**Hand-over after the visit to the refinery brigade and its appliance dealer**

They need a tracked, radio-controlled robot that carries a powder monitor up to fuel and gas fires, where crews can't stand. A powder truck feeds it through two hoses. The dealer will list it for industrial brigades and expects 120 a year.

**Firefighting**
- 30 kg/s of dry powder at up to 1.6 MPa, thrown 30 m.
- Aim 80° to either side, and from level to 80° up. If power fails, the aim must stay put and be adjustable by hand.
- Hoses are DN80 with snap couplings to GB 12514.3. Our male half is 75 mm outside with an 82 mm nose.

**Ground**
- 1 m/s, 30° ramps, 200 mm steps, 350 mm of water.
- Short pulls of 2,840 N on the two hoses together.

**Seeing**
- A camera that turns all round, 1.4 m above the ground at the fire.
- Heat seen through smoke, and gas readings.
- Control from 800 m in the open.

**Vehicle and power**
- The truck's locker is 2.0 m long, 1.1 m wide and 1.4 m high inside. Its tail lift takes 500 kg.
- 48 V battery, to suit their chargers. Two hours' mixed work. IP65.

**Service**
- Battery, fuses and controls must be reachable without taking the monitor off.

**Money and shop**
- Works cost aim is €45,000 each, with no more than €30,000 of dedicated tooling in all.
- We are a sheet-metal and machining shop. Our gear hobber has no radial feed, and two fitters build each robot.

---

## What the fire and the ground ask

I take a mass of 390 kg, or 3,826 N. My sum of the pieces comes nearer 434 kg, an estimate until one is weighed. The lighter figure is the harder case for tipping.

- **Recoil:** 1,900 N along the barrel at full pressure.
- **Hoses:** 2,840 N, or 1,420 N on each coupling.
- **Turning on the spot:** a quarter of the weight on one wheel station at friction 0.88 gives 840 N sideways, or 940 N at 434 kg.
- **Swivels:** 1.6 MPa over the 72 mm seal diameter parts each with 6.5 kN.

## Fitting it between the tracks

The hull is 470 wide, between 150 mm tracks at 676 centres. Its floor is 140 above the ground. The nose is cut back, so the track meets a step first. The battery lies in the nose to balance the drives at the tail.

| Choice | Taken | Alternative, and why it loses |
|---|---|---|
| Track motors | lengthwise, right-angle gearboxes | Across the hull, two 205 mm motors leave 52 of the 462 inside for both gearboxes |
| Camera height | mast lifting 250 | A fixed camera axis at 1,400 puts the 120 mm dome's top at 1,460, above the locker's 1,400 |
| Wheel support | sprung trailing arms | On a crest, rigid axles can put the weight on a few stations |
| Aiming | self-locking worm | Spur gearing needs a brake, and a release before the aim can be moved by hand |
| Hull | folded and welded sheet | A 1.4 m casting needs patterns that the tooling limit can't carry at 120 a year |

## Keeping 1,900 N from tipping it

The tilt axis is 896 above the ground, so a level barrel gives 1,900 × 0.896 = 1,702 N·m.

- **Ahead:** the weight resists with 3,826 × 0.536 = 2,051 N·m about the last road wheels. This takes the centre of mass at x 18, an estimate.
- **Abeam:** it resists with only 3,826 × 0.391 = 1,496 N·m, so a level barrel would tip the robot.

The controller reads an inclinometer and both aiming encoders, and holds the moment under 80 % of the weight's. On level ground at full pressure this asks for about 2.5° of elevation ahead and 22° abeam. A wider track would help, but adds mass and scrub. With the power off nothing enforces this limit, and whoever turns the tilt knob can tip the robot over. Release waits for powered, self-locking legs, down before powder flows and proved at full recoil with the barrel level ahead and abeam, that still fit the locker and the tail lift. The model doesn't have these legs yet, and it still has the servo drivers, contactor and converter under the rear deck without the sealed hatches that service needs.

An 8 mm foot and a support under the deck lead the recoil to the hull's rim.

## Torque on each axis

| Axis | Needs | Has |
|---|---|---|
| Track, each | hoses 1,420 × 0.086 = 122 N·m; 30° ramp 82 N·m, or 92 at 434 kg | 4.8 N·m motor, 20:1: 90 rated, 270 peak |
| Pan, tilt | about 24 N·m, an estimate to be tested | 9 N·m × 45 × 0.3 efficiency = 122 N·m; rated 100 |
| Mast | a few kilograms of head and tube | 400 N through a Tr16x4 screw |

At peak torque the track pulls 270 / 0.086 = 3,140 N, pretension aside. The outer 6207 bearing then takes 3,140 × 94.5 / 37 = 8.0 kN, and the 35 mm shaft bends there with 43 MPa. A rib on each side of the drive's flange takes this pull off the 4 mm wall.

The barrel's line crosses both aiming axes, so recoil hardly turns them. The worm's lead angle is 4.9°, which locks while friction stays above 0.085. A star knob on its free end moves the aim by hand. A four-point bearing takes the 6.5 kN; its static rating is still to be checked.

## Wheels that stay on the track

There are seven stations a side, each with twin wheels straddling the track's guide lugs. The arms give 40 mm of bump (34 at the first). Their web is 22 × 24. The 940 N acts at the ground, 257 mm along the arm from the boss, and gives about 128 MPa. Ductile iron GJS-400-15 yields at 250, but twist, the notch at the boss and fatigue must still be worked out, and the grade fixed.

The first arm is shorter, so that its wheel clears the next pivot bolt. Nylon slides, about 4 mm off the top and front runs, catch a slack track before its lugs reach the plates. The idler moves 22 forward to tension the track and 30 back to release it.

## Powder line

The pipe is 80 outside and 68 inside. Pressure alone asks little: 1.6 × 68 / 12 = 9 MPa. The 6 mm wall is for tight bends and wear. Every bend has an 80 mm radius, so one set of bending tools serves all. A 36 mm throat at the muzzle sets the flow, which I estimate at 27 to 33 kg/s, depending on the powder's bulk density. A clapper behind each coupling shuts when its hose is off.

## Where the tooling money goes

Only pieces needed in quantity, or hard to fabricate, are cast.

| Pieces | Material | Process, and what it asks |
|---|---|---|
| Hull, decks, pedestal | S235 | laser, folding, welding; flat outlines |
| Side plates | S355 | laser; no bends |
| Swing arms, 14 | ductile iron | sand casting; 2° draft, machined seats |
| Road wheels, 28 | A380 | die casting; parted in the web, bored |
| Rollers, slides | PA6 | turning; sawing |
| Pipes | 304 | mandrel bending |
| Y-piece | 304 | sand casting round one core |
| Swivel housings, drive boxes | 6061 | milling; worm bore cut through in one set-up |
| Motor covers, mast sleeves | 6063 | extrusion; constant section |
| Worm wheels, worms | phosphor bronze, 42CrMo4 | hobbing with axial feed only, then milled throat; turning and grinding |
| Sprockets, shafts | C45 | laser; turning, hardening, grinding |

Motors, gearboxes, tracks, dampers, bearings, battery, cameras and radios are bought.

## Power, stop and moving cables

The 48 V, 70 Ah battery feeds two servo drivers through a 200 A fuse, an isolator on the rear panel and a contactor. The stop button has two channels. One drops the contactor; the other cuts the drivers' torque and lets the brakes fall in.

Pan stops at 90° each way, so its cables need no slip ring. They leave the pedestal through a grommet and hang in loops. Coiled cables follow the masts.

## Building and reaching it

1. Weld and coat the hull; fit the gearboxes from inside and the sprockets from outside.
2. Stack each track frame on its outer plate, bolt it to the posts, and work the track on.
3. Fit the power tray, battery, control tray and rear panel.
4. Fit both decks and the masts, then the feed pipe and monitor.
5. Close the pedestal's two halves round the riser.

For service the halves come off sideways and the front deck lifts off over battery, main fuse and controller. The monitor stays on. The other two fuses are behind the rear panel.

## Check against the brief

| Target | Verdict |
|---|---|
| Locker | met without the legs: about 1,680 × 940 × 1,345 with the barrel 31° up; 1,780 long with it level |
| 500 kg | met without the legs: 390 kg, or 434 by the estimate, which leaves them 66 |
| 30 kg/s, 30 m | to be tested: my estimate starts at 27, and a wider throat would change recoil and tipping |
| Aiming range | missed in part: the joints give 90° each way and 0 to 90° up, but without the legs full pressure forbids the lowest 2.5° ahead and 22° abeam |
| Aim without power | to be tested for creep under vibration, which would call for a smaller lead angle; the knobs need 24 / (45 × 0.3) = 1.8 N·m plus the gear motor's drag, still to be measured |
| Hose coupling | met: 75 outside, 82 nose |
| 1 m/s | met: 800°/s × 86 mm = 1.2 m/s |
| Hose pull | to be tested: above rated torque, so short pulls only, their length to be worked out from the heating of motor and driver, and it needs grip of 0.74 |
| 30° ramp | to be tested: at 434 kg it needs 92 N·m plus the track's own drag, over the rated 90, so the same heating sum must cover the longest ramp |
| 200 mm step | to be tested: the balance has little to spare, and needs a sum with weighed pieces first |
| 350 mm water, IP65 | to be tested: below 390 only the sealed drives and the welded posts pierce the hull |
| Camera | met: turns endlessly, axis at 1,533 raised |
| Heat and gas | met: thermal imager and gas module |
| 800 m control | to be tested: radios rated for 1,000 m |
| 48 V, two hours | voltage met; time to be tested: 3.36 kWh allows 1.68 kW on average |
| Service access | met for battery, fuses and controller; missed for servo drivers, contactor and converter, which lie under the rear deck that carries the monitor; before release the power tray and the support under the deck must be laid out afresh, so that all of these lie under sealed hatches beside the monitor's foot and the recoil still reaches the rim |
| €45,000, €30,000 tooling | not costed; sheet hull, shared bends and few castings serve it, but pieces, hours, dies and patterns must be priced before release |
| Two fitters | not shown: hours, and the lifting of track frames and rear deck, must be planned |
| Fuel and gas fires | not shown: the brigade must tell us the heat and the explosion zones where it will stand, which decide shielding and electrics |

The wheel, roller and idler bearings lie open to water and powder behind their own seals only. They will need regular checks. This stays open: they must get outer seals, or the buyer must agree to the checks.

design.py (build123d, millimetres) builds the pieces and their assembly, and ends with product, the parts list, where each made piece names the folder of its shop programs. Part 1 of 4:

FILE: design.py
"""Tracked dry-powder firefighting robot. x runs to the rear, y to the robot's right."""

from collections import defaultdict
from contextlib import contextmanager
from math import acos, atan2, cos, degrees, dist, hypot, pi, radians, sin, sqrt, tan

from build123d import *


# ---------------------------------------------------------------- hull and deck
HULL_HALF, HULL_T, HULL_R = 235, 4, 5
INNER_HALF = HULL_HALF - HULL_T
NOSE_X, TAIL_X, FLOOR_Z = -655, 742, 140
DECK_Z, DECK_T, GASKET_T, RIM_T, RIM_W = 500, 3, 2, 8, 36
RUBBER_T, FOAM_T = 2.5, 3
DECK_STOP_D = 12  # a steel washer round each screw of the rim carries the deck
DECK_END, DECK_FOLD, DECK_LIP = 663, 239, 18
RIM_TOP = DECK_Z - DECK_T - GASKET_T
WALL_TOP = RIM_TOP - RIM_T
SLOPE_FOOT, SLOPE_HEAD = (TAIL_X, 388), (668, WALL_TOP)
NOSE_FOOT, FLOOR_FRONT = 260, -530  # the nose is cut back behind the track, so that the track meets a step first
BELLY = [(NOSE_X, WALL_TOP), (NOSE_X, NOSE_FOOT), (FLOOR_FRONT, FLOOR_Z), (670, FLOOR_Z), (TAIL_X, 215), SLOPE_FOOT, SLOPE_HEAD, (638, WALL_TOP)]
SCREW_ROW = 212
DECK_SCREWS = [(x, s * SCREW_ROW) for s in (-1, 1) for x in (-605, -483, -361, 392, 502, 612)] + [(x, y) for x in (-639, 646) for y in (-165, 0, 165)]
DECK_SEAM, SEAM_GAP, SEAM_ROW = -175, 1, 10
CROSS_BAR, SEAM_SCREWS = 60, [(DECK_SEAM + i * SEAM_ROW, y) for i in (-1, 1) for y in (-135, -45, 45, 135)]
BULKHEAD_X, BULKHEAD_T, BULKHEAD_FLANGE = -157, 3, 36
BULKHEAD_WAYS, WAY_D = [(y, 445) for y in (-150, -90, 0, 90)], 50
POST_RIB, RIB_SNIPE = 30, 6
DRIVE_RIB, DRIVE_RIB_AT, TAIL_RIB_Z = 40, 70, (183.5, 429)
BEARER_T, BEARER_HALF, SUPPORT_HALF = 8, HULL_HALF - RIM_W - 4, 80
SUPPORT_ARMS, MAST_BEARER_X = [(-141, -71), (-25, 55), (165, 235)], (290, 350, 485)
RAIL, RAIL_HOLES = (270, 30, 12), 120
FLOOR_TOP = FLOOR_Z + HULL_T
PANEL, PANEL_T, PANEL_OPENING, PANEL_ROWS = (210, 112), 3, (170, 76), (96, 48)
PANEL_SCREWS = [(k * PANEL_ROWS[0] / 2, s * PANEL_ROWS[1]) for k in range(-2, 3) for s in (-1, 1)] + [(k * PANEL_ROWS[0], s * PANEL_ROWS[1] / 3) for k in (-1, 1) for s in (-1, 1)]
STOP_AT, REAR_EYE_AT, SWITCH_AT, METER_AT, CHARGE_AT = (40, -12), (14, 17), (-58, -16), (-52, 17), (-15, -14)
METER = (44, 20)

# ---------------------------------------------------------------- pedestal
PED_T, PED_FLANGE = 2, 28
PED_FRONT, PED_BACK, PED_HALF, PED_SKIRT = -266, 310, 196, 47
PED_TOP_FRONT, PED_TOP_HALF, PED_HEIGHT = -103, 73, 140
PED_SIDE_SCREWS = [(x, s * SCREW_ROW) for s in (-1, 1) for x in (DECK_SEAM - SEAM_ROW, DECK_SEAM + SEAM_ROW, 15, 200, 296)]
PED_FRONT_SCREWS = [(-283, y) for y in (-115, -14, 14, 115)]
PED_CORNER_SCREWS = [(-283, s * SCREW_ROW) for s in (-1, 1)]
RISER_HOLE, GROMMET_D, PED_BUTTON = 108, 44, (-62, 4)
PED_SEAM, TAB_SCREW_Y, TAB_X, TAB_SLOPE = 0.25, -9, (60, 170, 280), 72
SEAM_TAB = (30, 36, 3)

# ---------------------------------------------------------------- running gear
TRACK_Y, TRACK_W, TRACK_T, TREAD_T, TRACK_EDGE, TRACK_PITCH, CORD_DEPTH = 338, 150, 26, 6, (22, 8), 60, 8
LUG_H, LUG_W, LUG_PLAY, WINDOW = 16, 11, 2.5, (32, 22)  # the lugs run between the twin wheels with less play than the sprocket has in its windows
WHEEL_D, WHEEL_IN, WHEEL_OUT, WHEEL_HUB_OUT, WHEEL_HOLES = 142, 38, 66, 58, (6, 86, 22)
WEB_TAPER = 2
WHEEL_Z, WHEEL_PITCH = TRACK_T + WHEEL_D / 2, 165
WHEELS = [(-419, 119)] + [(-271 + k * WHEEL_PITCH, WHEEL_Z) for k in range(6)]
ARM_L, LEAD_ARM_L, ARM_BUMP = 210, 165, 13  # the first arm is shorter, so that its wheel stops short of the second arm's pivot bolt
ARM_LENGTHS = [LEAD_ARM_L] + [ARM_L] * 6
ARM_T, ARM_H = 22, 24
EYE_BACK, EYE_RISE, EAR_R, EAR_T, EAR_REBATE, FORK_GAP, EAR_BUSH = 80, 20, 13, 12, (80, 36, 9.5), 13, (12, 14)  # the damper's ear on the arm
ARM_DROOP, DAMPER_LEAN = [30] + [40] * 6, [-5] + [0] * 6
HUB_D, HUB_HALF, HUB_SEAT, BOSS_D, BOSS_HALF, BUSH_D, SLEEVE_D = 56, 25, 20, 30, 24, 20, 16
HUB_BORE = 41.98  # press fit for the 6004s
DAMPER_L, COIL_D, COIL_SEAT, COIL_COLLAR = 120, 46, 26, 100
DAMPERS = {"Lead damper": (20, 6.5, 70, 600), "Damper": (28, 6, 50, 520)}  # stroke, wire, N/mm, preload
PLATE_IN, PLATE_T = 26, 6
PLATE_OUT = PLATE_IN + PLATE_T
PLATE_DROP, PLATE_EAR = LUG_H + 13, 12.5
# Nylon slides between the lugs stand 4 off the top run and the front run, and carry a slack or pushed-in track before its lugs reach the plates.
SLIDE_W, SLIDE_FLOOR, SLIDE_SEAT, SLIDE_RAMP = 40, 8, 8.5, 45
SLIDE_HOLE, SLIDE_COUNTERBORE, SLIDE_WASHER = 7, 19, (6.4, 18, 1.6)  # ISO 7093 washers spread the screws' load on the nylon
TOP_SLIDE_SLOTS, FRONT_SLIDE_SLOTS = (8, 0, 8), (0, 0)  # nylon grows with damp and heat, so the top slide is held at its middle screw and floats at the others
TOP_SLIDE, FRONT_SLIDE = (-280, 825, 20), (-32, 190, 25)  # from and to along the run, from its first spindle, and thickness
STAY_AT, STAY_D, STAY_SEAT = 110, 30, 13.5
FRAME_PILOT, PILOT_L = 16, 2.8
IDLER, IDLER_D, IDLER_HOLES = (-642, 324), 176, (6, 112, 24)
SPROCKET, SPROCKET_TEETH, SPROCKET_ROOT, SPROCKET_TIP, SPROCKET_T = (634, 268), 9, 78, 96, 15
APPROACH, APPROACH_D = (-530, 145), 76
ROLLER_X, ROLLER_D, ROLLER_IN, ROLLER_OUT, ROLLER_SEAT = (-278, 44, 462), 66, 38, 62, 46
SLIDER_BOLTS = [(x, z) for x in (-526, -492) for z in (330, 356)]
JACK_X, JACK_Z, JACK_L, SLIDER_END = -436, 343, 90, -480
TAKE_UP, LET_OFF = 22, 30  # the idler's travel forward, to tension the track, and back, to get it off
JACK_WINDOW = (62, 36)  # for a spanner
JACK_BOLTS = [(JACK_X, JACK_Z + s * 17) for s in (-1, 1)]
POSTS = [(-338, 342), (-100, 330), (125, 316), (385, 310)]
POST_L = TRACK_Y - PLATE_OUT - HULL_HALF
SKIRT_PINS, PIN_TIP = [(-395, 300), (-243, 283), (240, 262), (400, 288)], 464
DRIVE_PCD, DRIVE_PILOT, SPROCKET_PCD = 112, 84, 76
DRIVE_FLANGE, FLANGE_GROOVE, FLANGE_GROOVE_DEPTH = 138, 129, 2.3
DRIVE_SPIGOT, GEARBOX_FLOAT = HULL_T - 0.6, 0.4  # housing and gearbox end short of each other and of the bearing, so that their screws clamp the wall
GEARBOX_RATIO, GEARBOX_SIDE, GEARBOX_DEPTH, MOTOR_SIDE, MOTOR_L, MOTOR_FACE = 20, 128, 170, 130, 205, 210

# ---------------------------------------------------------------- powder path
PIPE_D, BEND_R = 80, 80
PIPE_WALL = 6
PAN_X, FEED_Z, FEED_END, FORK_X, FORK_ANGLE, BRANCH_L = -36, 586, 505, 545, 27, 108
NIPPLE_PLAIN, NIPPLE_L, TAIL_AT = 14, 42, 24
TAIL_L, TAIL_D, TAIL_NOSE, SOCKET_D, SOCKET_L, RELEASE_RING = 118, 75, (82, 22), 88, 46, (96, 36)  # male snap (Machino) coupling for DN80 fire hose, GB 12514.3
CLAPPER_T, CLAPPER_PORT, CLAPPER_DROP, CLAPPER_PIN, CLAPPER_SWING = 6, 46, 4, (27, -4), 70
FOOT_T, SADDLE_X, STRAP_X = 8, (64, 140), 465
FOOT_SCREWS = [(x, s * 62) for x in (-90, 20, 102) for s in (-1, 1)]
STRAP_SCREWS = [(STRAP_X, s * 66) for s in (-1, 1)]
PAN_Z, TILT_Y, NECK_RISE, ELEVATION, GAUGE_TURN = 716, 86, 4, 31, -40
PAN_RANGE, TILT_RANGE, RISER_COLLAR, RISER_STUB = [-90, 90], [-ELEVATION, 90 - ELEVATION], (94, -28, -2), 46
SWIVEL_D, SWIVEL_L, CAP_T, FLANGE_T, SWIVEL_BORE, SEAT_D, NOSE_D = 112, 96, 10, 8, 95, 75, 72
SPIGOT_STUB, RING_SCREWS, RING_PCD = 6, 12, 103.5
PORT_D = 16
SEAT_Z, WORM_Z, WHEEL_FOOT, WHEEL_TOP, WHEEL_FACE, SPIGOT_BORE, WELD_PILOT = 13, 47, 37, 58, 18, 64, 3
MODULE, TEETH, WORM_D, WORM_FACE = 2, 45, 23.5, 40  # the lead angle of 4.9 degrees locks itself
STOP_ANGLE, STOP_Z, STOP_DOG, STOP_REACH, STOP_LUG, KEY_TURN = 270, 29, 7, 43, (93.6, 9), 92
WORM_X = -(MODULE * TEETH + WORM_D) / 2
TUNNEL, KNOB_END, MOTOR_END, PAD_T = 44, 56, -74, 12
BOX_L, COVER_L, COVER_W, COVER_CORNER, LID_T, TIE_PITCH, GLAND_AT = 60, 98, 76, 12, 8, 54, 36
BOX_SCREWS, GREASE_AT = [(x, y) for x in (-12, 12) for y in (-28, 28)], 5
GEARMOTOR_D, GEARMOTOR_L, GEARMOTOR_PCD = 46, 130, 38
FLOW_D = PIPE_D - 2 * PIPE_WALL
NECK_Z = PAN_Z + SWIVEL_L + NECK_RISE + BEND_R
TILT_X, TILT_Z = PAN_X - 2 * BEND_R, NECK_Z
NECK_Y = TILT_Y + SWIVEL_L
CONE_AT, CONE_L, CONE_COLLAR, BARREL_D, BARREL_WALL, BARREL_LAP, MUZZLE_AT, MUZZLE_L = 84, 134, 62, 50, 4, 10, 795, 16
BARREL_BORE = BARREL_D - 2 * BARREL_WALL
# The throat is the muzzle's mouth, so the jet does not expand in the barrel
THROAT_D, THROAT_L, NOZZLE_L = 36, 10, 44

# ---------------------------------------------------------------- masts and deck fittings
MAST_X, MAST_Y, MAST_LIFT = 398, 133, 250
FOOT_D, FOOT_H, FOOT_HEAD, FOOT_WALL, FOOT_PCD = 80, 96, 26, 16, 71
SLEEVE_AF, SLEEVE_CORNER, SLEEVE_BORE, SLEEVE_L, RIB = 98, 53, 88, 386, (8, 41.5)
COLLAR_T, COLLAR_PCD, WIPER_T = 8, 97, 2
COLLAR_PLAY = 0.8  # room for the tube's coat, and for the acetal to shrink in frost
TUBE_D, TUBE_WALL, PISTON_Z, PISTON_H, PISTON_SPIGOT, HEAD_Z, HEAD_D, HEAD_T = 80, 3, 172, 24, 20, 596, 136, 8
HEAD_STEP, HEAD_RIM = (118, 10), 6
HEAD_SPIGOT, RETAINER, RETAINER_T, RETAINER_PCD, SKIRT = 30, (74, 30), 2, 64, (76, 44)
LEAD_D, LEAD_PITCH, LEAD_NUT_PCD, MAST_WAY = 16, 4, 38, (0, 29)
DOME_D, DOME_STAND, DOME_PCD, DOME_BASE, DOME_AXIS, DOME_SLOT = 120, 20, 128, 54, 159, 64
SENSOR_NECK, SENSOR_BODY, SENSOR_CAP, SENSOR_PCD = (58, 50), (100, 142), (114, 32), 46
EYE_X, EYE_Z, EYE_D, EYE_HALF, EYE_BRACKET_L, IMAGER_Z, IMAGER = -592, 568, 70, 38, 60, 634, (94, 66, 56)
LAMP_X, LAMP_Y, LAMP_Z, LAMP_D, LAMP_PIVOT = -574, 148, 542, 78, (-520, 521)
BEACON_AT, BEACON_D, BEACON_H = (590, 122), 92, 132
ANTENNA_X, ANTENNA_Y, ANTENNA_H = 511, 172, 485
EYE_GLANDS, LAMP_GLANDS = [(-512, 0), (-470, 0)], [(-500, s * 120) for s in (-1, 1)]
PED_GLANDS = {"pan": (-48, -120), "tilt": (-48, 120), "button": (-48, -155)}

# ---------------------------------------------------------------- electrics
# The battery lies in the nose, where it balances the drives on a step.
BATTERY, BATTERY_X, BATTERY_RAIL_Y, PILLAR_L = (280, 380, 220), -390, 168, 200
POLES, POLE_Z, POLE_L = {"data": -70, "minus": -8, "plus": 45, "charge": 120}, 150, 12
MOUNT_H, TRAY_T, CONTROL_PLATE = 20, 4, (360, 380)
POWER_X, POWER_T, POWER_PLATE, POWER_STUDS = 15, 6, (380, 330), [(s * 178, y) for s in (-1, 1) for y in (85, -95)]  # it lies across the hull
BOARD, BOARD_HOLES, BOARD_AT, BOARD_STAND = (160, 100), [(x, y) for x in (-75, 0, 75) for y in (-45, 45)], (0, -110), 10
# Bought units on the trays: case length, width, height, then the places of their middles
POWER_UNITS = {"Servo driver": ((150, 95, 45), [(-96, 28), (96, 28)]), "Contactor": ((60, 55, 62), [(40, 125)]), "Dump resistor": ((300, 60, 30), [(0, -62), (0, -128)]),
               "Precharge relay": ((40, 30, 35), [(130, 143)]), "Precharge resistor": ((50, 28, 16), [(130, 108)]), "Converter": ((110, 75, 36), [(-105, 125)])}
CONTROL_UNITS = {"Data radio": ((100, 60, 22), [(-105, -15)]), "Video radio": ((100, 60, 26), [(-105, 57)]), "Network switch": ((100, 60, 26), [(-105, 125)]), "Diplexer": ((50, 40, 20), [(-135, -110)]),
                 "Inclinometer": ((50, 40, 22), [(135, -110)]), "Main fuse": ((80, 35, 35), [(112, 45)]), "Charge diode": ((50, 30, 24), [(130, 125)])}
FUSE_UNITS = {"Control fuse": ((50, 22, 20), [(-43, 0)]), "Charge fuse": ((50, 22, 20), [(43, 0)])}
FUSE_X, FUSE_Z, FUSE_PLATE = 705, 340, (180, 50)  # the shelf under the rear panel's opening
ISOLATOR, ISOLATOR_NECK, ISOLATOR_STUDS, ISOLATOR_STUD_L = (46, 38, 36), 24, (12, -12), 12
ISOLATOR_BEZEL, ISOLATOR_HANDLE = 14, (8, 30, 11.5)
ISOLATOR_SHAFT, ISOLATOR_SHAFT_L, ISOLATOR_FLAT, HANDLE_GAP, HANDLE_GRIP = 5, 8, 1.5, 0.5, 0.04
LUG_REACH = 8
PLUG_ROWS = {35: ("lamps", "cameras", "beacon", "bus", "radio", "stop", "supply"), -35: ("pan", "tilt", "left lift", "right lift", "button", "contactor")}
PLUGS = {name: (-60 + 120 * k / (len(row) - 1), y) for y, row in PLUG_ROWS.items() for k, name in enumerate(row)}

LEAD_IN = 0.6
COARSE = {3: 0.5, 4: 0.7, 5: 0.8, 6: 1, 8: 1.25, 10: 1.5, 12: 1.75, 16: 2}
UP, DOWN, BASE = (0, 0, 1), (0, 0, -1), (Align.CENTER, Align.CENTER, Align.MIN)


# ================================================================ features
def at(origin, z=UP, x=None):
    """A place whose z axis points along z."""
    return Location(Plane(origin, x_dir=x or ((1, 0, 0) if abs(Vector(z).normalized().X) < 1e-6 else Vector(0, 1, 0).cross(Vector(z)) if Vector(z).Y == 0 else Vector(UP).cross(Vector(z))), z_dir=z))


def polar(r, angle, about=(0, 0)):
    return about[0] + r * cos(radians(angle)), about[1] + r * sin(radians(angle))


def circle_of(count, pcd, first=0, about=(0, 0)):
    return [polar(pcd / 2, first + k * 360 / count, about) for k in range(count)]


def square_of(w, h=None):
    return [(i * w / 2, j * (h or w) / 2) for i in (-1, 1) for j in (-1, 1)]


def on(z, points):
    return [(x, y, z) for x, y in points]


def outline(points):
    return Face(Wire.make_polygon([p for p, q in zip(points, points[1:] + points[:1]) if p != q]))


def turn(*profile, mode=Mode.ADD):
    """Revolves a closed profile of (diameter, z) about the z axis."""
    revolve(outline([(d / 2, 0, z) for d, z in profile]), Axis.Z, mode=mode)


def rod(d, start, length, way=UP, mode=Mode.ADD):
    add(Solid.make_cylinder(d / 2, length, Plane(start, z_dir=way)), mode=mode)


def block(x, y, z, mode=Mode.ADD):
    add(Solid.make_box(x[1] - x[0], y[1] - y[0], z[1] - z[0], Plane((x[0], y[0], z[0]))), mode=mode)


def holes(points, d, depth, way=DOWN):
    add([Solid.make_cylinder(d / 2, depth, Plane(p, z_dir=way)) for p in points], mode=Mode.SUBTRACT)


def tapped(points, d, depth, way=DOWN):
    """Blind threads; the tap drill goes three pitches deeper."""
    holes(points, d, depth, way)
    holes(points, d - COARSE[d], depth + 3 * COARSE[d], way)


def sunk(points, d, way=DOWN):
    """Countersinks for ISO 10642."""
    add([Solid.make_cone(1.12 * d, d / 2, 0.62 * d, Plane(p, z_dir=way)) for p in points], mode=Mode.SUBTRACT)


def lead_in(point, d, way=DOWN):
    add(Solid.make_cone(d / 2 + LEAD_IN, d / 2 - LEAD_IN, 2 * LEAD_IN, Plane(point, z_dir=way)), mode=Mode.SUBTRACT)


def octagon(width, corner):
    a, b = width / 2, width / 2 - corner
    return [(a, -b), (a, b), (b, a), (-b, a), (-a, b), (-a, -b), (-b, -a), (b, -a)]


def fold(plane, section, t, radius, spans):
    """Bent sheet: one face follows the section, the metal lies on its left. A span is a flat's reach across the section, or its reaches at both ends."""
    points = [Vector(p) for p in section]
    ways = [(b - a).normalized() for a, b in zip(points, points[1:])]
    turns = [atan2(a.cross(b).Z, a.dot(b)) for a, b in zip(ways, ways[1:])]
    radii = [r + t * (a > 0) for r, a in zip(radius if isinstance(radius, list) else [radius] * len(turns), turns)]
    backs = [0, *(r * tan(abs(a) / 2) for r, a in zip(radii, turns)), 0]
    spans = [s if isinstance(s[0], tuple) else (s, s) for s in (spans if isinstance(spans, list) else [spans] * len(ways))]
    solids, ends = [], []
    for k, way in enumerate(ways):
        length, left = (points[k + 1] - points[k]).length, Vector(-way.Y, way.X)
        stations = (backs[k], length - backs[k + 1])
        reach = [[a + (b - a) * s / length for a, b in zip(*spans[k])] for s in stations]
        ends.append(reach)
        if stations[1] - stations[0] > 1e-6:
            corners = [points[k] + way * stations[i] + Vector(0, 0, reach[i][j]) for i, j in ((0, 0), (1, 0), (1, 1), (0, 1))]
            solids.append(Solid.extrude(Face(Wire.make_polygon(corners)), left * t))
    for k, angle in enumerate(turns):
        low, high = max(ends[k][1][0], ends[k + 1][0][0]), min(ends[k][1][1], ends[k + 1][0][1])
        left, start = Vector(-ways[k].Y, ways[k].X), points[k + 1] - ways[k] * backs[k + 1]
        edge = Face(Wire.make_polygon([start + left * i + Vector(0, 0, j) for i, j in ((0, low), (t, low), (t, high), (0, high))]))
        side = 1 if angle > 0 else -1
        solids.append(Solid.revolve(edge, degrees(abs(angle)), Axis(start + left * radii[k] * side, (0, 0, side))))
    add([plane.location * s for s in solids])


def pipe(start, heading, toward, moves):
    """Powder pipe along straights (a length) and bends (degrees, and the turn about the pipe before it)."""
    p, h, n, path = Vector(start), Vector(heading), Vector(toward), []
    for move in moves:
        if isinstance(move, tuple):
            n = n.rotate(Axis((0, 0, 0), h), move[1])
            centre, axis = p + n * BEND_R, Axis((0, 0, 0), h.cross(n))
            path.append(Edge.make_three_point_arc(p, *(centre - n.rotate(axis, a) * BEND_R for a in (move[0] / 2, move[0]))))
            h, n = h.rotate(axis, move[0]), n.rotate(axis, move[0])
        else:
            path.append(Edge.make_line(p, p + h * move))
        p = path[-1] @ 1
    sweep(Plane(start, z_dir=heading) * Face(Wire.make_circle(PIPE_D / 2), [Wire.make_circle(FLOW_D / 2)]), Wire(path))


def tangent_angle(a, b):
    """Direction of the outward normal where a belt runs anticlockwise from wheel a to wheel b, each (x, z, radius)."""
    return degrees(atan2(b[1] - a[1], b[0] - a[0]) - acos((a[2] - b[2]) / dist(a[:2], b[:2])))


# ---------------------------------------------------------------- places that follow from the sizes
SIDE, ACROSS = Plane.XZ, Plane.YZ
PIVOTS = [polar(length, 180 - a, w) for w, a, length in zip(WHEELS, ARM_DROOP, ARM_LENGTHS)]
DAMPER_FEET = [polar(EYE_RISE, 90 - a, polar(EYE_BACK, 180 - a, w)) for w, a in zip(WHEELS, ARM_DROOP)]
DAMPER_HEADS = [polar(DAMPER_L, 90 - a, f) for f, a in zip(DAMPER_FEET, DAMPER_LEAN)]
LOOP = [(*SPROCKET, SPROCKET_ROOT), (*IDLER, IDLER_D / 2), (*APPROACH, APPROACH_D / 2), *((*WHEELS[k], WHEEL_D / 2) for k in (0, 1, 6))]
LOOP_ANGLES = [tangent_angle(a, b) for a, b in zip(LOOP, LOOP[1:] + LOOP[:1])]


def under_track(x, depth):
    """The point at x that lies so far under the track's top run."""
    a = radians(LOOP_ANGLES[0])
    return x, IDLER[1] + (IDLER_D / 2 - depth - (x - IDLER[0]) * cos(a)) / sin(a)


SPINDLE_DEPTH = ROLLER_D / 2 - 0.4
SPINDLES = [APPROACH] + [under_track(x, SPINDLE_DEPTH) for x in ROLLER_X]
TOP_RUN, FRONT_RUN = (Pos(*p) * Rot(0, 0, a - 90) for p, a in zip(SPINDLES[1::-1], LOOP_ANGLES))  # x along the run, y toward the track
TOP_SLIDE_SCREWS, FRONT_SLIDE_SCREWS = [dist(SPINDLES[1], p) for p in SPINDLES[1:]], [0, STAY_AT]
STAY = FRONT_RUN * Pos(STAY_AT, SLIDE_SEAT - STAY_SEAT)
SLOPE_WAY = (Vector(SLOPE_HEAD[0], 0, SLOPE_HEAD[1]) - Vector(SLOPE_FOOT[0], 0, SLOPE_FOOT[1])).normalized()
SLOPE = Plane(((SLOPE_FOOT[0] + SLOPE_HEAD[0]) / 2, 0, (SLOPE_FOOT[1] + SLOPE_HEAD[1]) / 2), x_dir=(0, 1, 0), z_dir=Vector(0, 1, 0).cross(SLOPE_WAY))
PED_SLOPE_WAY = Vector(PED_TOP_FRONT - PED_FRONT, 0, PED_HEIGHT - PED_SKIRT).normalized()
PED_SLOPE = Plane(Vector(PED_FRONT, 0, DECK_Z + PED_SKIRT) + PED_SLOPE_WAY * 112, x_dir=(0, 1, 0), z_dir=PED_SLOPE_WAY.cross(Vector(0, 1, 0))).offset(PED_T)
FRONT_GLANDS, DECK_GLANDS = EYE_GLANDS + LAMP_GLANDS, list(PED_GLANDS.values())
MASTS = [(MAST_X, s * MAST_Y) for s in (-1, 1)]
RIM_HOLES = DECK_SCREWS + SEAM_SCREWS + PED_SIDE_SCREWS + PED_CORNER_SCREWS
MAST_SCREWS = [p for mast in MASTS for p in circle_of(4, FOOT_PCD, 45, mast)]
EYE_SCREWS = [(EYE_X + i * 18, 0) for i in (-1, 1)]
LAMP_SCREWS = [(LAMP_PIVOT[0] + 22, s * LAMP_Y) for s in (-1, 1)]
DECK_NUTS = PED_FRONT_SCREWS + EYE_SCREWS + LAMP_SCREWS
BEACON_SCREWS = circle_of(4, 64, 45, BEACON_AT)
RING = circle_of(RING_SCREWS, RING_PCD)
TIES = [p for p in RING if p[1] > PIPE_D / 2]  # under the bend, where the screws come through from the cap's side
SHORT_RING = [p for p in RING if p not in TIES]
GEARMOTOR_SCREWS = circle_of(4, GEARMOTOR_PCD, 45)
FEED_MOVES = [FEED_END - PAN_X - BEND_R, (90, 0), PAN_Z - RISER_STUB - FEED_Z - BEND_R]
NECK_MOVES = [NECK_RISE, (90, 0), NECK_Y - BEND_R]
NECK_PORTS = on(NECK_Z + PIPE_D / 2, [(PAN_X, 127), ((PAN_X + TILT_X) / 2, NECK_Y + BEND_R)])
BARREL_L = MUZZLE_AT - MUZZLE_L - CONE_AT - CONE_L + BARREL_LAP
SLEEVE_CHAMFER = SLEEVE_AF - SLEEVE_CORNER * sqrt(2)
FOOT_TOP = FOOT_H + FOOT_HEAD
TUBE_Z = PISTON_Z + PISTON_H
TUBE_L = HEAD_Z - HEAD_STEP[1] - TUBE_Z
LEAD_NUT_Z, LEAD_NUT_L = PISTON_Z - 6, 30


def lugs(units):
    return {name: [(x + s * (size[0] / 2 + LUG_REACH), y) for x, y in spots for s in (-1, 1)] for name, (size, spots) in units.items()}


# ================================================================ hull
def make_hull_side():
    with BuildPart() as part:
        with BuildSketch() as side:
            add(outline(BELLY[:-1]))
            fillet([v for v in side.vertices() if v.X > 0 or v.Y < WALL_TOP - 1], HULL_R + HULL_T)
        extrude(amount=HULL_T, dir=UP)
        holes(on(HULL_T, [SPROCKET]), DRIVE_PILOT + 0.4, HULL_T)
        holes(on(HULL_T, circle_of(6, DRIVE_PCD, 0, SPROCKET)), 9, HULL_T)
        holes(on(HULL_T, POSTS), 30.3, HULL_T)
    return part.part


def make_hull_belly():
    with BuildPart() as part:
        fold(SIDE, BELLY, HULL_T, HULL_R, (-INNER_HALF, INNER_HALF))
        with BuildSketch(SLOPE):
            RectangleRounded(*PANEL_OPENING, 6)
            with Locations(PANEL_SCREWS):
                Circle(2)
        extrude(amount=-HULL_T, mode=Mode.SUBTRACT)
    return part.part


def rim_sketch():
    """A frame round the hull's top, with a bar across it under the deck's seam."""
    with BuildSketch() as rim:
        with Locations(((NOSE_X + DECK_END) / 2, 0)):
            RectangleRounded(DECK_END - NOSE_X, 2 * HULL_HALF, 2)
        for front, back in ((NOSE_X + RIM_W - 4, DECK_SEAM - CROSS_BAR / 2), (DECK_SEAM + CROSS_BAR / 2, DECK_END - RIM_W + 4)):
            with Locations(((front + back) / 2, 0)):
                RectangleRounded(back - front, 2 * (HULL_HALF - RIM_W), 12, mode=Mode.SUBTRACT)
    return rim.sketch


def make_hull_rim():
    with BuildPart() as part:
        extrude(rim_sketch(), RIM_T)
        holes(on(RIM_T, RIM_HOLES), 6, RIM_T)
    return part.part


def make_deck_gasket():  # soft closed-cell EPDM, whose 2 N a mm bow the deck by 0.2 between its screws
    with BuildPart() as part:
        extrude(rim_sketch(), FOAM_T)
        holes(on(FOAM_T, RIM_HOLES), DECK_STOP_D + 0.4, FOAM_T)
    return part.part


def make_bulkhead():
    with BuildPart() as part:
        fold(SIDE, [(BULKHEAD_FLANGE, WALL_TOP), (0, WALL_TOP), (0, FLOOR_TOP)], BULKHEAD_T, 4, (-INNER_HALF, INNER_HALF))
        holes([(0, y, z) for y, z in BULKHEAD_WAYS], WAY_D, BULKHEAD_T, (1, 0, 0))
    return part.part


def make_rail():
    with BuildPart() as part:
        Box(*RAIL, align=BASE)
        holes([(s * RAIL_HOLES, 0, RAIL[2]) for s in (-1, 1)], 8, RAIL[2])
    return part.part


def make_frame_post():
    with BuildPart() as part:
        pilot, end = FRAME_PILOT - 0.4, POST_L + PILOT_L
        turn((0, -HULL_T), (29, -HULL_T), (30, 0.5 - HULL_T), (30, 0), (40, 0), (40, POST_L - 1), (38, POST_L), (pilot, POST_L), (pilot, end - 0.8), (pilot - 1.6, end), (0, end))
        tapped([(0, 0, end)], 12, 32)
    return part.part


def wall_rib(length, depth):
    with BuildPart() as part:
        with BuildSketch() as rib:
            Rectangle(length, depth, align=Align.MIN)
            chamfer(rib.vertices().group_by(Axis.Y)[0], RIB_SNIPE)
        extrude(amount=HULL_T)
    return part.part


def make_post_rib():
    return wall_rib(WALL_TOP - FLOOR_TOP, POST_RIB)


def make_drive_rib():  # with the tail rib it takes the track's pull off the wall, close to the final drive's flange
    return wall_rib(WALL_TOP - FLOOR_TOP, DRIVE_RIB)


def make_tail_rib():
    return wall_rib(TAIL_RIB_Z[1] - TAIL_RIB_Z[0], DRIVE_RIB)


def make_monitor_support():  # its arms lead the recoil to the rim's screws
    with BuildPart() as part:
        with BuildSketch() as plan:
            for (a, b), half in [*((arm, BEARER_HALF) for arm in SUPPORT_ARMS), ((SUPPORT_ARMS[0][0], SUPPORT_ARMS[-1][1]), SUPPORT_HALF)]:
                with Locations(((a + b) / 2, 0)):
                    Rectangle(b - a, 2 * half)
            fillet(plan.vertices(), 12)
            with Locations([((a[1] + b[0]) / 2, 0) for a, b in zip(SUPPORT_ARMS, SUPPORT_ARMS[1:])]):
                RectangleRounded(90, 70, 15, mode=Mode.SUBTRACT)
        extrude(amount=BEARER_T)
        holes(on(BEARER_T, FOOT_SCREWS), 8, BEARER_T)
    return part.part


def make_mast_bearer():
    with BuildPart() as part:
        with BuildSketch() as plan:
            tip, front, back = MAST_BEARER_X
            half = [(back, BEARER_HALF), (tip, BEARER_HALF), (tip, BEARER_HALF - 25), (front, BEARER_HALF - 25 - front + tip)]
            add(outline(half + [(x, -y) for x, y in half[::-1]]))
            fillet(plan.vertices(), 8)
            with Locations(((front + back) / 2, 0)):
                RectangleRounded(back - front - 64, 104, 15, mode=Mode.SUBTRACT)
        extrude(amount=BEARER_T, dir=UP)
        holes(on(BEARER_T, MASTS), 60, BEARER_T)
        holes(on(BEARER_T, MAST_SCREWS), 5.5, BEARER_T)
        holes(on(BEARER_T, STRAP_SCREWS), 6, BEARER_T)
    return part.part


def deck_plate(front, back):
    lip = polar(DECK_LIP, -60, (DECK_FOLD, DECK_Z))
    fold(ACROSS, [lip, (DECK_FOLD, DECK_Z), (-DECK_FOLD, DECK_Z), (-lip[0], lip[1])], DECK_T, 3, (front, back))
    holes(on(DECK_Z, [p for p in RIM_HOLES if front < p[0] < back]), 6.6, DECK_T)


def make_front_deck():  # the hatch over battery and controller
    with BuildPart() as part:
        deck_plate(-DECK_END, DECK_SEAM - SEAM_GAP / 2)
        holes(on(DECK_Z, DECK_NUTS), 8.7, DECK_T)
        holes(on(DECK_Z, FRONT_GLANDS), 12.4, DECK_T)
    return part.part


def make_deck():
    with BuildPart() as part:
        deck_plate(DECK_SEAM + SEAM_GAP / 2, DECK_END)
        holes(on(DECK_Z, STRAP_SCREWS), 6.6, DECK_T)
        holes(on(DECK_Z, FOOT_SCREWS), 9, DECK_T)
        holes(on(DECK_Z, MAST_SCREWS + BEACON_SCREWS), 5.5, DECK_T)
        holes(on(DECK_Z, DECK_GLANDS + [BEACON_AT]), 12.4, DECK_T)
        holes(on(DECK_Z, MASTS), 60, DECK_T)
        holes([(ANTENNA_X, s * ANTENNA_Y, DECK_Z) for s in (-1, 1)], 16.3, DECK_T)
    return part.part


def make_rear_panel():
    with BuildPart() as part:
        with BuildSketch():
            RectangleRounded(*PANEL, 5)
        extrude(amount=PANEL_T)
        holes(on(PANEL_T, PANEL_SCREWS), 4.5, PANEL_T)
        holes(on(PANEL_T, [STOP_AT, REAR_EYE_AT, SWITCH_AT, CHARGE_AT, METER_AT]), 22.3, PANEL_T)
    return part.part


def make_panel_gasket():
    with BuildPart() as part:
        with BuildSketch():
            RectangleRounded(*PANEL, 5)
            RectangleRounded(*PANEL_OPENING, 6, mode=Mode.SUBTRACT)
        extrude(amount=RUBBER_T)
        holes(on(RUBBER_T, PANEL_SCREWS), 4.5, RUBBER_T)
    return part.part


def tray_sketch(size, mounts, hole):
    with BuildSketch() as tray:
        RectangleRounded(*size, 8)
        with Locations(mounts):
            Circle(hole / 2, mode=Mode.SUBTRACT)
    return tray.sketch


BATTERY_MOUNTS = square_of(2 * RAIL_HOLES, 2 * BATTERY_RAIL_Y)
BOARD_POSTS = [(BOARD_AT[0] + x, BOARD_AT[1] + y) for x, y in BOARD_HOLES]


def make_power_tray():  # lies in heat-sink paste on the hull's floor, which sheds its heat
    with BuildPart() as part:
        extrude(tray_sketch(POWER_PLATE, POWER_STUDS, 8.5), POWER_T)
        holes(on(POWER_T, sum(lugs(POWER_UNITS).values(), [])), 4, POWER_T)
    return part.part


def make_control_tray():
    with BuildPart() as part:
        extrude(tray_sketch(CONTROL_PLATE, BATTERY_MOUNTS, 9), TRAY_T)
        holes(on(TRAY_T, sum(lugs(CONTROL_UNITS).values(), [])), 4, TRAY_T)
        holes(on(TRAY_T, BOARD_POSTS), 4.2, TRAY_T)
    return part.part


def make_fuse_shelf():  # welded to the tail
    with BuildPart() as part:
        with BuildSketch():
            with Locations((0, FUSE_X + HULL_T - TAIL_X)):
                Rectangle(*FUSE_PLATE, align=(Align.CENTER, Align.MIN))
        extrude(amount=HULL_T)
        fillet(part.edges().filter_by(Axis.Z).group_by(Axis.Y)[-1], 8)
        holes(on(HULL_T, sum(lugs(FUSE_UNITS).values(), [])), 4, HULL_T)
    return part.part


def make_controller_board():
    with BuildPart() as part:
        Box(*BOARD, 1.6, align=BASE)
        holes(on(1.6, BOARD_HOLES), 3.2, 1.6)
    return part.part


# ================================================================ pedestal, in two halves that come off sideways round the riser
PED_SECTION = [(PED_HALF + PED_FLANGE, DECK_Z), (PED_HALF, DECK_Z), (PED_HALF, DECK_Z + PED_SKIRT), (PED_TOP_HALF, DECK_Z + PED_HEIGHT)]
TOP_TABS = [at((x, 0, DECK_Z + PED_HEIGHT)) for x in TAB_X]
FRONT_TABS = [PED_SLOPE.location * Pos(0, TAB_SLOPE, -PED_T) * Rot(0, 0, -90), at((PED_FRONT, 0, DECK_Z + PED_SKIRT / 2), (-1, 0, 0), UP)]


def tab_screws(tabs):
    return [tab * Pos(0, TAB_SCREW_Y, PED_T) for tab in tabs]


def shell_half(side):
    whole, top = (PED_FRONT, PED_BACK), (PED_TOP_FRONT, PED_BACK)
    section = [(side * y, z) for y, z in PED_SECTION + [(PED_SEAM, DECK_Z + PED_HEIGHT)]]
    fold(ACROSS, section[::-side], PED_T, 2, [whole, whole, (whole, top)[::-side], top][::-side])
    holes(on(DECK_Z + PED_T, [p for p in PED_SIDE_SCREWS if p[1] * side > 0]), 6.6, PED_T)
    holes([(PAN_X, 0, DECK_Z + PED_HEIGHT + PED_T)], RISER_HOLE, PED_T)


def make_pedestal_shell():
    with BuildPart() as part:
        shell_half(-1)
        radial_holes(tab_screws(TOP_TABS), 4.5, PED_T)
    return part.part


def make_right_pedestal_shell():
    with BuildPart() as part:
        shell_half(1)
    return part.part


def front_half(side):
    flange, skirt, top = ((-side * PED_SEAM, -side * y)[::-side] for y in (PED_HALF + PED_FLANGE, PED_HALF, PED_TOP_HALF))
    section = [(PED_FRONT - PED_FLANGE, DECK_Z), (PED_FRONT, DECK_Z), (PED_FRONT, DECK_Z + PED_SKIRT), (PED_TOP_FRONT, DECK_Z + PED_HEIGHT)]
    fold(SIDE, section, PED_T, 2, [flange, skirt, (skirt, top)])
    holes(on(DECK_Z + PED_T, [p for p in PED_FRONT_SCREWS + PED_CORNER_SCREWS if p[1] * side > 0]), 6.6, PED_T)
    holes([PED_SLOPE.origin], GROMMET_D, PED_T, -PED_SLOPE.z_dir)


def make_pedestal_front():
    with BuildPart() as part:
        front_half(-1)
        holes([PED_SLOPE.from_local_coords(PED_BUTTON)], 22.3, PED_T, -PED_SLOPE.z_dir)
        radial_holes(tab_screws(FRONT_TABS), 4.5, PED_T)
    return part.part


def make_right_pedestal_front():
    with BuildPart() as part:
        front_half(1)
    return part.part


def back_half(side):
    (skirt, _), (_, eave), (ridge, top) = ((y + PED_T / 2, z + PED_T / 2) for y, z in PED_SECTION[1:])
    upright, flange = ((-side * PED_SEAM, -side * y)[::-side] for y in (skirt, PED_HALF + PED_FLANGE))
    with BuildPart() as part:
        fold(SIDE, [(PED_BACK, top), (PED_BACK, DECK_Z), (PED_BACK + PED_FLANGE, DECK_Z)], PED_T, 2, [upright, flange])
        with BuildSketch(ACROSS.offset(PED_BACK)):
            add(outline([(side * y, z) for y, z in ((skirt, eave), (skirt, top), (ridge, top))][::side]))
            with Locations((0, FEED_Z - 60)):
                SlotCenterToCenter(120, PIPE_D + 4, rotation=90)
        extrude(amount=PED_FLANGE, mode=Mode.SUBTRACT)
    return part.part


def make_pedestal_back():
    return back_half(-1)


def make_right_pedestal_back():
    return back_half(1)


def make_seam_tab():  # welded under the right half, screwed to the left one
    with BuildPart() as part:
        Box(*SEAM_TAB, align=(Align.CENTER, Align.CENTER, Align.MAX))
        holes([(0, TAB_SCREW_Y, 0)], 4, SEAM_TAB[2])
    return part.part


# ================================================================ running gear, drawn in the side view with z across the track
def make_side_plate():
    with BuildPart() as part:
        with BuildSketch() as plate:
            side = APPROACH_D / 2 - PLATE_DROP
            nose = [spot(FRONT_RUN, (*p, 0))[:2] for p in ((STAY_AT + 16, -36), (STAY_AT + 16, side), (-14, side), (-14, -14))]
            edge = [under_track(530, PLATE_DROP), under_track(-590, PLATE_DROP), *map(tuple, nose), (-502, 250)]
            for x, z in PIVOTS[1:]:
                edge += [(x - 46, 250), (x - 18, z - 21), (x + 18, z - 21), (x + 46, 250)]
            add(outline(edge + [(530, 250)]))
            fillet(plate.vertices(), 10)
            with Locations(SPINDLES):
                Circle(PLATE_EAR)
            front, back = SLIDER_BOLTS[0][0] - TAKE_UP, SLIDER_BOLTS[-1][0] + LET_OFF
            with Locations([((front + back) / 2, z) for _, z in SLIDER_BOLTS[:2]]):
                SlotCenterToCenter(back - front, 10.6, mode=Mode.SUBTRACT)
            with Locations((-195, 325), (255, 312)):
                RectangleRounded(56, 26, 5, mode=Mode.SUBTRACT)
            with Locations((JACK_X + 12.5 + JACK_WINDOW[0] / 2, JACK_Z)):
                RectangleRounded(*JACK_WINDOW, 5, mode=Mode.SUBTRACT)
        extrude(amount=PLATE_T, dir=UP)
        holes(on(PLATE_T, PIVOTS + DAMPER_HEADS + JACK_BOLTS), 10.4, PLATE_T)
        holes(on(PLATE_T, SPINDLES), 15.3, PLATE_T)
        holes(on(PLATE_T, [*POSTS, spot(STAY)[:2]]), FRAME_PILOT + 0.3, PLATE_T)
        holes(on(PLATE_T, SKIRT_PINS), 8.4, PLATE_T)
    return part.part


def arm_blank(length, stock=0.0):
    """The cast arm with its draft; stock stands on the faces of hub and boss."""
    eye, h, top = length - EYE_BACK, ARM_H / 2, EYE_RISE + EAR_R
    with BuildSketch() as web:
        with BuildLine():
            Polyline((0, -h), (length, -h), (length, h), (eye + 28, h), (eye + 10, top), (eye - 10, top), (eye - 28, h), (0, h), close=True)
        make_face()
        fillet([v for v in web.vertices() if 0 < v.X < length], 9)
    with BuildPart() as part:
        extrude(web.sketch, ARM_T / 2, both=True, taper=2)
        for x, d, half in ((0, BOSS_D, BOSS_HALF + stock), (length, HUB_D, HUB_HALF + stock)):
            add([Solid.make_cone(d / 2, d / 2 - half * tan(radians(2)), half, Plane((x, 0, 0), x_dir=(1 if x else -1, 0, 0), z_dir=way)) for way in (UP, DOWN)])
        on_boss = lambda p: 0 < p.X < length and abs(p.Z) < ARM_T / 2 + 0.01 and min(hypot(p.X, p.Y) - BOSS_D / 2, hypot(p.X - length, p.Y) - HUB_D / 2) < 0.01
        fillet([e for e in part.edges() if abs((e @ 0.5).Z) > 0.01 and on_boss(e @ 0.5) and on_boss(e @ 0.05) and on_boss(e @ 0.95)], 3)
    return part.part


def ear_rebate(length):
    """What is milled off each side of the ear, for the damper's fork."""
    wide, high, floor = EAR_REBATE
    with BuildSketch() as rebate:
        with Locations((length - EYE_BACK, floor + high / 2)):
            RectangleRounded(wide, high, 10)
    return rebate.sketch


def swing_arm(length):
    eye = (length - EYE_BACK, EYE_RISE)
    with BuildPart() as part:
        add(arm_blank(length))
        holes([(0, 0, BOSS_HALF)], BUSH_D, 2 * BOSS_HALF)
        holes([(*eye, ARM_T)], EAR_BUSH[1], 2 * ARM_T)
        holes([(length, 0, HUB_HALF)], 36, 2 * HUB_HALF)
        holes([(length, 0, HUB_HALF)], HUB_BORE, HUB_HALF + HUB_SEAT)
        holes([(length, 0, HUB_SEAT + 1.85)], 44.5, 1.85)  # groove for DIN 472
        lead_in((length, 0, HUB_HALF), 42)
        for side in (-1, 1):
            extrude(Pos(0, 0, side * EAR_T / 2) * ear_rebate(length), ARM_T, dir=(0, 0, side), mode=Mode.SUBTRACT)
            lead_in((0, 0, side * BOSS_HALF), BUSH_D, (0, 0, -side))
        lead_in((*eye, EAR_T / 2), EAR_BUSH[1])
    return part.part


def make_swing_arm():
    return swing_arm(ARM_L)


def make_lead_arm():
    return swing_arm(LEAD_ARM_L)


def make_ear_sleeve():  # the damper's fork is clamped on it, and the ear's bush turns on it
    return spacer(8.2, EAR_BUSH[0] - 0.05, FORK_GAP)


def make_pivot_sleeve():  # the side plates are clamped on it, and an arm or a damper's top eye turns on it
    with BuildPart() as part:
        d = SLEEVE_D - 0.05
        turn((10.5, -PLATE_IN), (d - 1, -PLATE_IN), (d, 0.5 - PLATE_IN), (d, PLATE_IN - 0.5), (d - 1, PLATE_IN), (10.5, PLATE_IN))
    return part.part


def shaft_end(d, shoulder, thread, end):
    """Profile of a threaded end, from the shoulder of diameter d outward."""
    root = thread - 1.5 * COARSE[thread]
    return [(d, shoulder - 0.5), (d - 1, shoulder), (root, shoulder), (root, shoulder + 3), (thread, shoulder + 3), (thread, end - 1.5), (thread - 3, end), (0, end)]


def make_wheel_axle():
    with BuildPart() as part:
        half = shaft_end(20, WHEEL_HUB_OUT - 3, 16, WHEEL_HUB_OUT + 24)
        turn(*[(d, -z) for d, z in half[::-1]], *half)
    return part.part


def wheel_blank(bore):
    """The die casting, parted at the middle of its web."""
    web, lean = (WHEEL_IN + WHEEL_OUT) / 2, 0.5
    count, pcd, hole = WHEEL_HOLES
    with BuildPart() as part:
        turn((bore, HUB_SEAT), (26.5, HUB_SEAT), (27.5, HUB_SEAT + 2), (30, web - 4 - WEB_TAPER), (34, web - 2 - WEB_TAPER), (WHEEL_D - 14, web - 2), (WHEEL_D - 10, web - 4), (WHEEL_D - 9, WHEEL_IN), (WHEEL_D - 3, WHEEL_IN), (WHEEL_D - lean, WHEEL_IN + 1.2),
             (WHEEL_D, web), (WHEEL_D - lean, WHEEL_OUT - 1.2), (WHEEL_D - 3, WHEEL_OUT), (WHEEL_D - 9, WHEEL_OUT), (WHEEL_D - 10, web + 4), (WHEEL_D - 14, web + 2), (35, web + 2), (31, web + 4), (30.5, WHEEL_HUB_OUT), (bore, WHEEL_HUB_OUT))
        add([Solid.make_cone(hole / 2, hole / 2 + 0.2, 2 + WEB_TAPER, Plane((x, y, web), z_dir=way)) for x, y in circle_of(count, pcd) for way in (UP, DOWN)], mode=Mode.SUBTRACT)
    return part.part


def make_road_wheel():
    with BuildPart() as part:
        add(wheel_blank(20.03))
    return part.part


def slide_seat(d, seat):
    """A flat and a tapped hole for a slide, in the middle of a round bar."""
    block((-d / 2, d / 2), (seat, d / 2), (-SLIDE_W / 2 - 0.5, SLIDE_W / 2 + 0.5), Mode.SUBTRACT)
    holes([(0, seat, 0)], 6, d, (0, -1, 0))

def make_spindle():
    with BuildPart() as part:
        half = [(20, PLATE_IN), (15, PLATE_IN)] + shaft_end(15, ROLLER_SEAT + 8, 12, ROLLER_SEAT + 27)
        turn(*[(d, -z) for d, z in half[::-1]], *half)
        slide_seat(20, SLIDE_SEAT)
    return part.part


def make_slide_stay():  # a pilot at each end stands in the plates
    with BuildPart() as part:
        end = PLATE_IN + PLATE_T - 0.5
        half = [(STAY_D, PLATE_IN - 0.3), (STAY_D - 0.6, PLATE_IN), (FRAME_PILOT, PLATE_IN), (FRAME_PILOT, end - 0.6), (FRAME_PILOT - 1.2, end), (0, end)]
        turn(*[(d, -z) for d, z in half[::-1]], *half)
        slide_seat(STAY_D, STAY_SEAT)
    return part.part


def slide(start, end, t, stations, slots):
    """A wear bar with a ramp at each end; its screws lie deep under the running face."""
    back = t * tan(radians(SLIDE_RAMP))
    with BuildPart() as part:
        with BuildSketch(SIDE):
            add(outline([(start, 0), (end, 0), (end - back, t), (start + back, t)]))
        extrude(amount=SLIDE_W / 2, both=True)
        for d, floor in ((SLIDE_HOLE, 0), (SLIDE_COUNTERBORE, SLIDE_FLOOR)):
            with BuildSketch(Plane.XY.offset(floor)):
                for x, travel in zip(stations, slots):
                    with Locations((x, 0)):
                        SlotCenterToCenter(travel, d) if travel else Circle(d / 2)
            extrude(amount=t - floor, mode=Mode.SUBTRACT)
    return part.part


def make_top_slide():
    return slide(*TOP_SLIDE, TOP_SLIDE_SCREWS, TOP_SLIDE_SLOTS)


def make_front_slide():
    return slide(*FRONT_SLIDE, FRONT_SLIDE_SCREWS, FRONT_SLIDE_SLOTS)


def spacer(bore, d, length):
    with BuildPart() as part:
        turn((bore, 0), (d - 0.6, 0), (d, 0.3), (d, length - 0.3), (d - 0.6, length), (bore, length))
    return part.part


def make_roller_spacer():
    return spacer(15.25, 20, ROLLER_SEAT - PLATE_OUT)


def make_frame_spacer():  # a pilot at each end stands in the plates
    with BuildPart() as part:
        end = PLATE_IN + PILOT_L
        half = [(25, PLATE_IN - 0.3), (24.4, PLATE_IN), (FRAME_PILOT, PLATE_IN), (FRAME_PILOT, end - 0.6), (FRAME_PILOT - 1.2, end), (13, end)]
        turn(*[(d, -z) for d, z in half[::-1]], *half)
    return part.part


def make_bearing_spacer():  # holds a road wheel's two bearings apart
    return spacer(20.25, 26.5, 2 * (HUB_SEAT - BEARINGS["6004"][3]))


def make_idler_spacer():
    return spacer(20.25, 26.5, WHEEL_IN - PLATE_IN)


def roller(d):
    with BuildPart() as part:
        bore, clip = 31.92, ROLLER_SEAT + 9  # groove for DIN 472
        turn((27, ROLLER_IN), (d - 3, ROLLER_IN), (d, ROLLER_IN + 1.5), (d, ROLLER_OUT - 1.5), (d - 3, ROLLER_OUT), (34, ROLLER_OUT), (bore, ROLLER_OUT - 1),
             (bore, clip + 1.3), (33.7, clip + 1.3), (33.7, clip), (bore, clip), (bore, ROLLER_SEAT), (27, ROLLER_SEAT))
    return part.part


def make_top_roller():
    return roller(ROLLER_D)


def make_approach_wheel():
    return roller(APPROACH_D)


def make_idler():
    with BuildPart() as part:
        a, b, seat = WHEEL_IN - 3, WHEEL_OUT + 4, WHEEL_IN + 24
        turn((36, a), (52, a), (58, WHEEL_IN), (IDLER_D - 3, WHEEL_IN), (IDLER_D, WHEEL_IN + 1.5), (IDLER_D, b - 1.5), (IDLER_D - 3, b), (IDLER_D - 12, b), (IDLER_D - 18, b - 3), (44, b - 3), (42, b - 4),
             (42, seat + 1.85), (44.5, seat + 1.85), (44.5, seat), (42, seat), (42, WHEEL_IN), (36, WHEEL_IN))
        holes(on(b, circle_of(*IDLER_HOLES[:2])), IDLER_HOLES[2], b - a)
    return part.part


def make_idler_axle():
    with BuildPart() as part:
        end = WHEEL_IN + 23.5
        turn((0, -end), (19, -end), (20, 0.5 - end), (20, end - 0.5), (19, end), (0, end))
        tapped([(0, 0, end)], 8, 18)
        tapped([(0, 0, -end)], 8, 18, UP)
    return part.part


def end_washer(d, t, screw):
    with BuildPart() as part:
        turn((screw + 1, 0), (d, 0), (d, t - 0.8), (d - 1.6, t), (2.24 * screw, t), (screw + 1, t - 0.62 * screw + 0.5))
    return part.part


def make_idler_washer():
    return end_washer(26.5, 6, 8)


def make_idler_slider():
    with BuildPart() as part:
        with BuildSketch() as body:
            x, z = IDLER
            add(outline([(x - 24, z - 24), (x + 45, z - 24), (x + 75, JACK_Z - 26), (SLIDER_END, JACK_Z - 26), (SLIDER_END, JACK_Z + 26), (x + 55, JACK_Z + 26), (x - 24, z + 24)]))
            fillet(body.vertices().filter_by(lambda v: v.X < SLIDER_END), 12)
        extrude(amount=PLATE_IN, both=True)
        holes(on(PLATE_IN, [IDLER]), 20.03, 2 * PLATE_IN)
        holes(on(PLATE_IN, SLIDER_BOLTS), 10.5, 2 * PLATE_IN)
        for side in (-1, 1):
            lead_in((*IDLER, side * PLATE_IN), 20.03, (0, 0, -side))
    return part.part


def make_jack_block():  # the top slide's front end lies on it
    with BuildPart() as part:
        with BuildSketch():
            top = [(x, under_track(JACK_X + x, SPINDLE_DEPTH - SLIDE_SEAT)[1] - JACK_Z) for x in (12.5, -12.5)]
            add(outline([(-12.5, -27.5), (12.5, -27.5), *top]))
        extrude(amount=PLATE_IN, both=True)
        holes([(0, z - JACK_Z, PLATE_IN) for x, z in JACK_BOLTS], 10.5, 2 * PLATE_IN)
        holes([(12.5, 0, 0)], 12, 25, (-1, 0, 0))
    return part.part


PIN_L, PIN_STUD = PIN_TIP - TRACK_Y - PLATE_OUT, 18


def make_skirt_pin():
    with BuildPart() as part:
        turn((0, -PIN_STUD), (6, -PIN_STUD), (8, 1 - PIN_STUD), (8, -2), (6, -2), (6, 0), (14, 0), (14, PIN_L - 0.5), (13, PIN_L), (0, PIN_L))
        tapped([(0, 0, PIN_L)], 6, 14)
    return part.part


# ================================================================ track drive, with z outward from the hull's side
SPROCKET_Z = TRACK_Y - HULL_HALF
HUB_START, HUB_END, HOUSING_END = SPROCKET_Z - 24, SPROCKET_Z + 24, SPROCKET_Z - 27


def make_bearing_housing():
    with BuildPart() as part:
        turn((74, -DRIVE_SPIGOT), (DRIVE_PILOT - 1, -DRIVE_SPIGOT), (DRIVE_PILOT, 0.5 - DRIVE_SPIGOT), (DRIVE_PILOT, 0), (DRIVE_FLANGE, 0), (DRIVE_FLANGE, 12), (DRIVE_FLANGE - 2, 13), (90, 13), (90, HOUSING_END - 2), (86, HOUSING_END),
             (42, HOUSING_END), (42, HOUSING_END - 4), (52, HOUSING_END - 4), (52, 60), (54, 58), (64, 58), (64, 54), (71.97, 54), (71.97, 1 - DRIVE_SPIGOT))
        turn(*[(FLANGE_GROOVE + s * SEAL_GROOVE, z) for s, z in ((-1, 0), (1, 0), (1, FLANGE_GROOVE_DEPTH), (-1, FLANGE_GROOVE_DEPTH))], mode=Mode.SUBTRACT)
        holes(on(13, circle_of(6, DRIVE_PCD)), 9, 13)
    return part.part


SHAFT_COLLAR, SHAFT_SEAL_Z = (17, 37), 62  # the bearings lie on each side of the collar; the seal's land is hardened and ground
SHAFT_KEYS = [(10, 8, 56, 17.5 - 5, -45), (8, 7, 40, 15 - 4, SPROCKET_Z - 1)]  # DIN 6885 A: width, height, length, seat's floor, middle


def make_sprocket_shaft():
    inner, outer = SHAFT_COLLAR
    with BuildPart() as part:
        turn((0, -85), (33, -85), (35, -84), (35, inner), (43, inner), (43, outer), (35, outer), (35, HUB_START - 1.5), (34, HUB_START), (30, HUB_START), (30, HUB_END - 2), (28, HUB_END - 1), (0, HUB_END - 1))
        tapped([(0, 0, HUB_END - 1)], 10, 24)
        for width, _, length, floor, middle in SHAFT_KEYS:
            extrude(key_sketch(width, length, floor, middle), 10, dir=(1, 0, 0), mode=Mode.SUBTRACT)
    return part.part


def key_sketch(width, length, floor, middle):
    with BuildSketch(Plane((floor, 0, middle), x_dir=UP, z_dir=(1, 0, 0))) as slot:
        SlotOverall(length, width)
    return slot.sketch


def make_sprocket_hub():
    with BuildPart() as part:
        face = SPROCKET_Z + SPROCKET_T / 2
        turn((31, HUB_START), (58, HUB_START), (60, HUB_START + 1), (60, face), (96, face), (96, HUB_END + 7), (94, HUB_END + 8), (88, HUB_END + 8), (86, HUB_END), (30.03, HUB_END), (30.03, HUB_START + 0.5))
        block((0, 18.3), (-4, 4), (HUB_START, HUB_END), Mode.SUBTRACT)
        holes(on(HUB_END, circle_of(6, SPROCKET_PCD, 30)), 8, HUB_END - face)
    return part.part


def make_sprocket():
    with BuildPart() as part:
        with BuildSketch():
            Circle(SPROCKET_ROOT)
            with PolarLocations(0, SPROCKET_TEETH):
                Polygon((SPROCKET_ROOT - 4, -14), (SPROCKET_ROOT + 8, -11), (SPROCKET_TIP, -5), (SPROCKET_TIP, 5), (SPROCKET_ROOT + 8, 11), (SPROCKET_ROOT - 4, 14), align=None)
        extrude(amount=SPROCKET_T)
        holes([(0, 0, SPROCKET_T)], 60.3, SPROCKET_T)
        holes(on(SPROCKET_T, circle_of(6, SPROCKET_PCD, 30)), 8.5, SPROCKET_T)
    return part.part


def make_sprocket_washer():
    return end_washer(42, 7, 10)


# ================================================================ powder path
def make_feed_pipe():
    with BuildPart() as part:
        pipe((FEED_END, 0, FEED_Z), (-1, 0, 0), UP, FEED_MOVES)
    return part.part
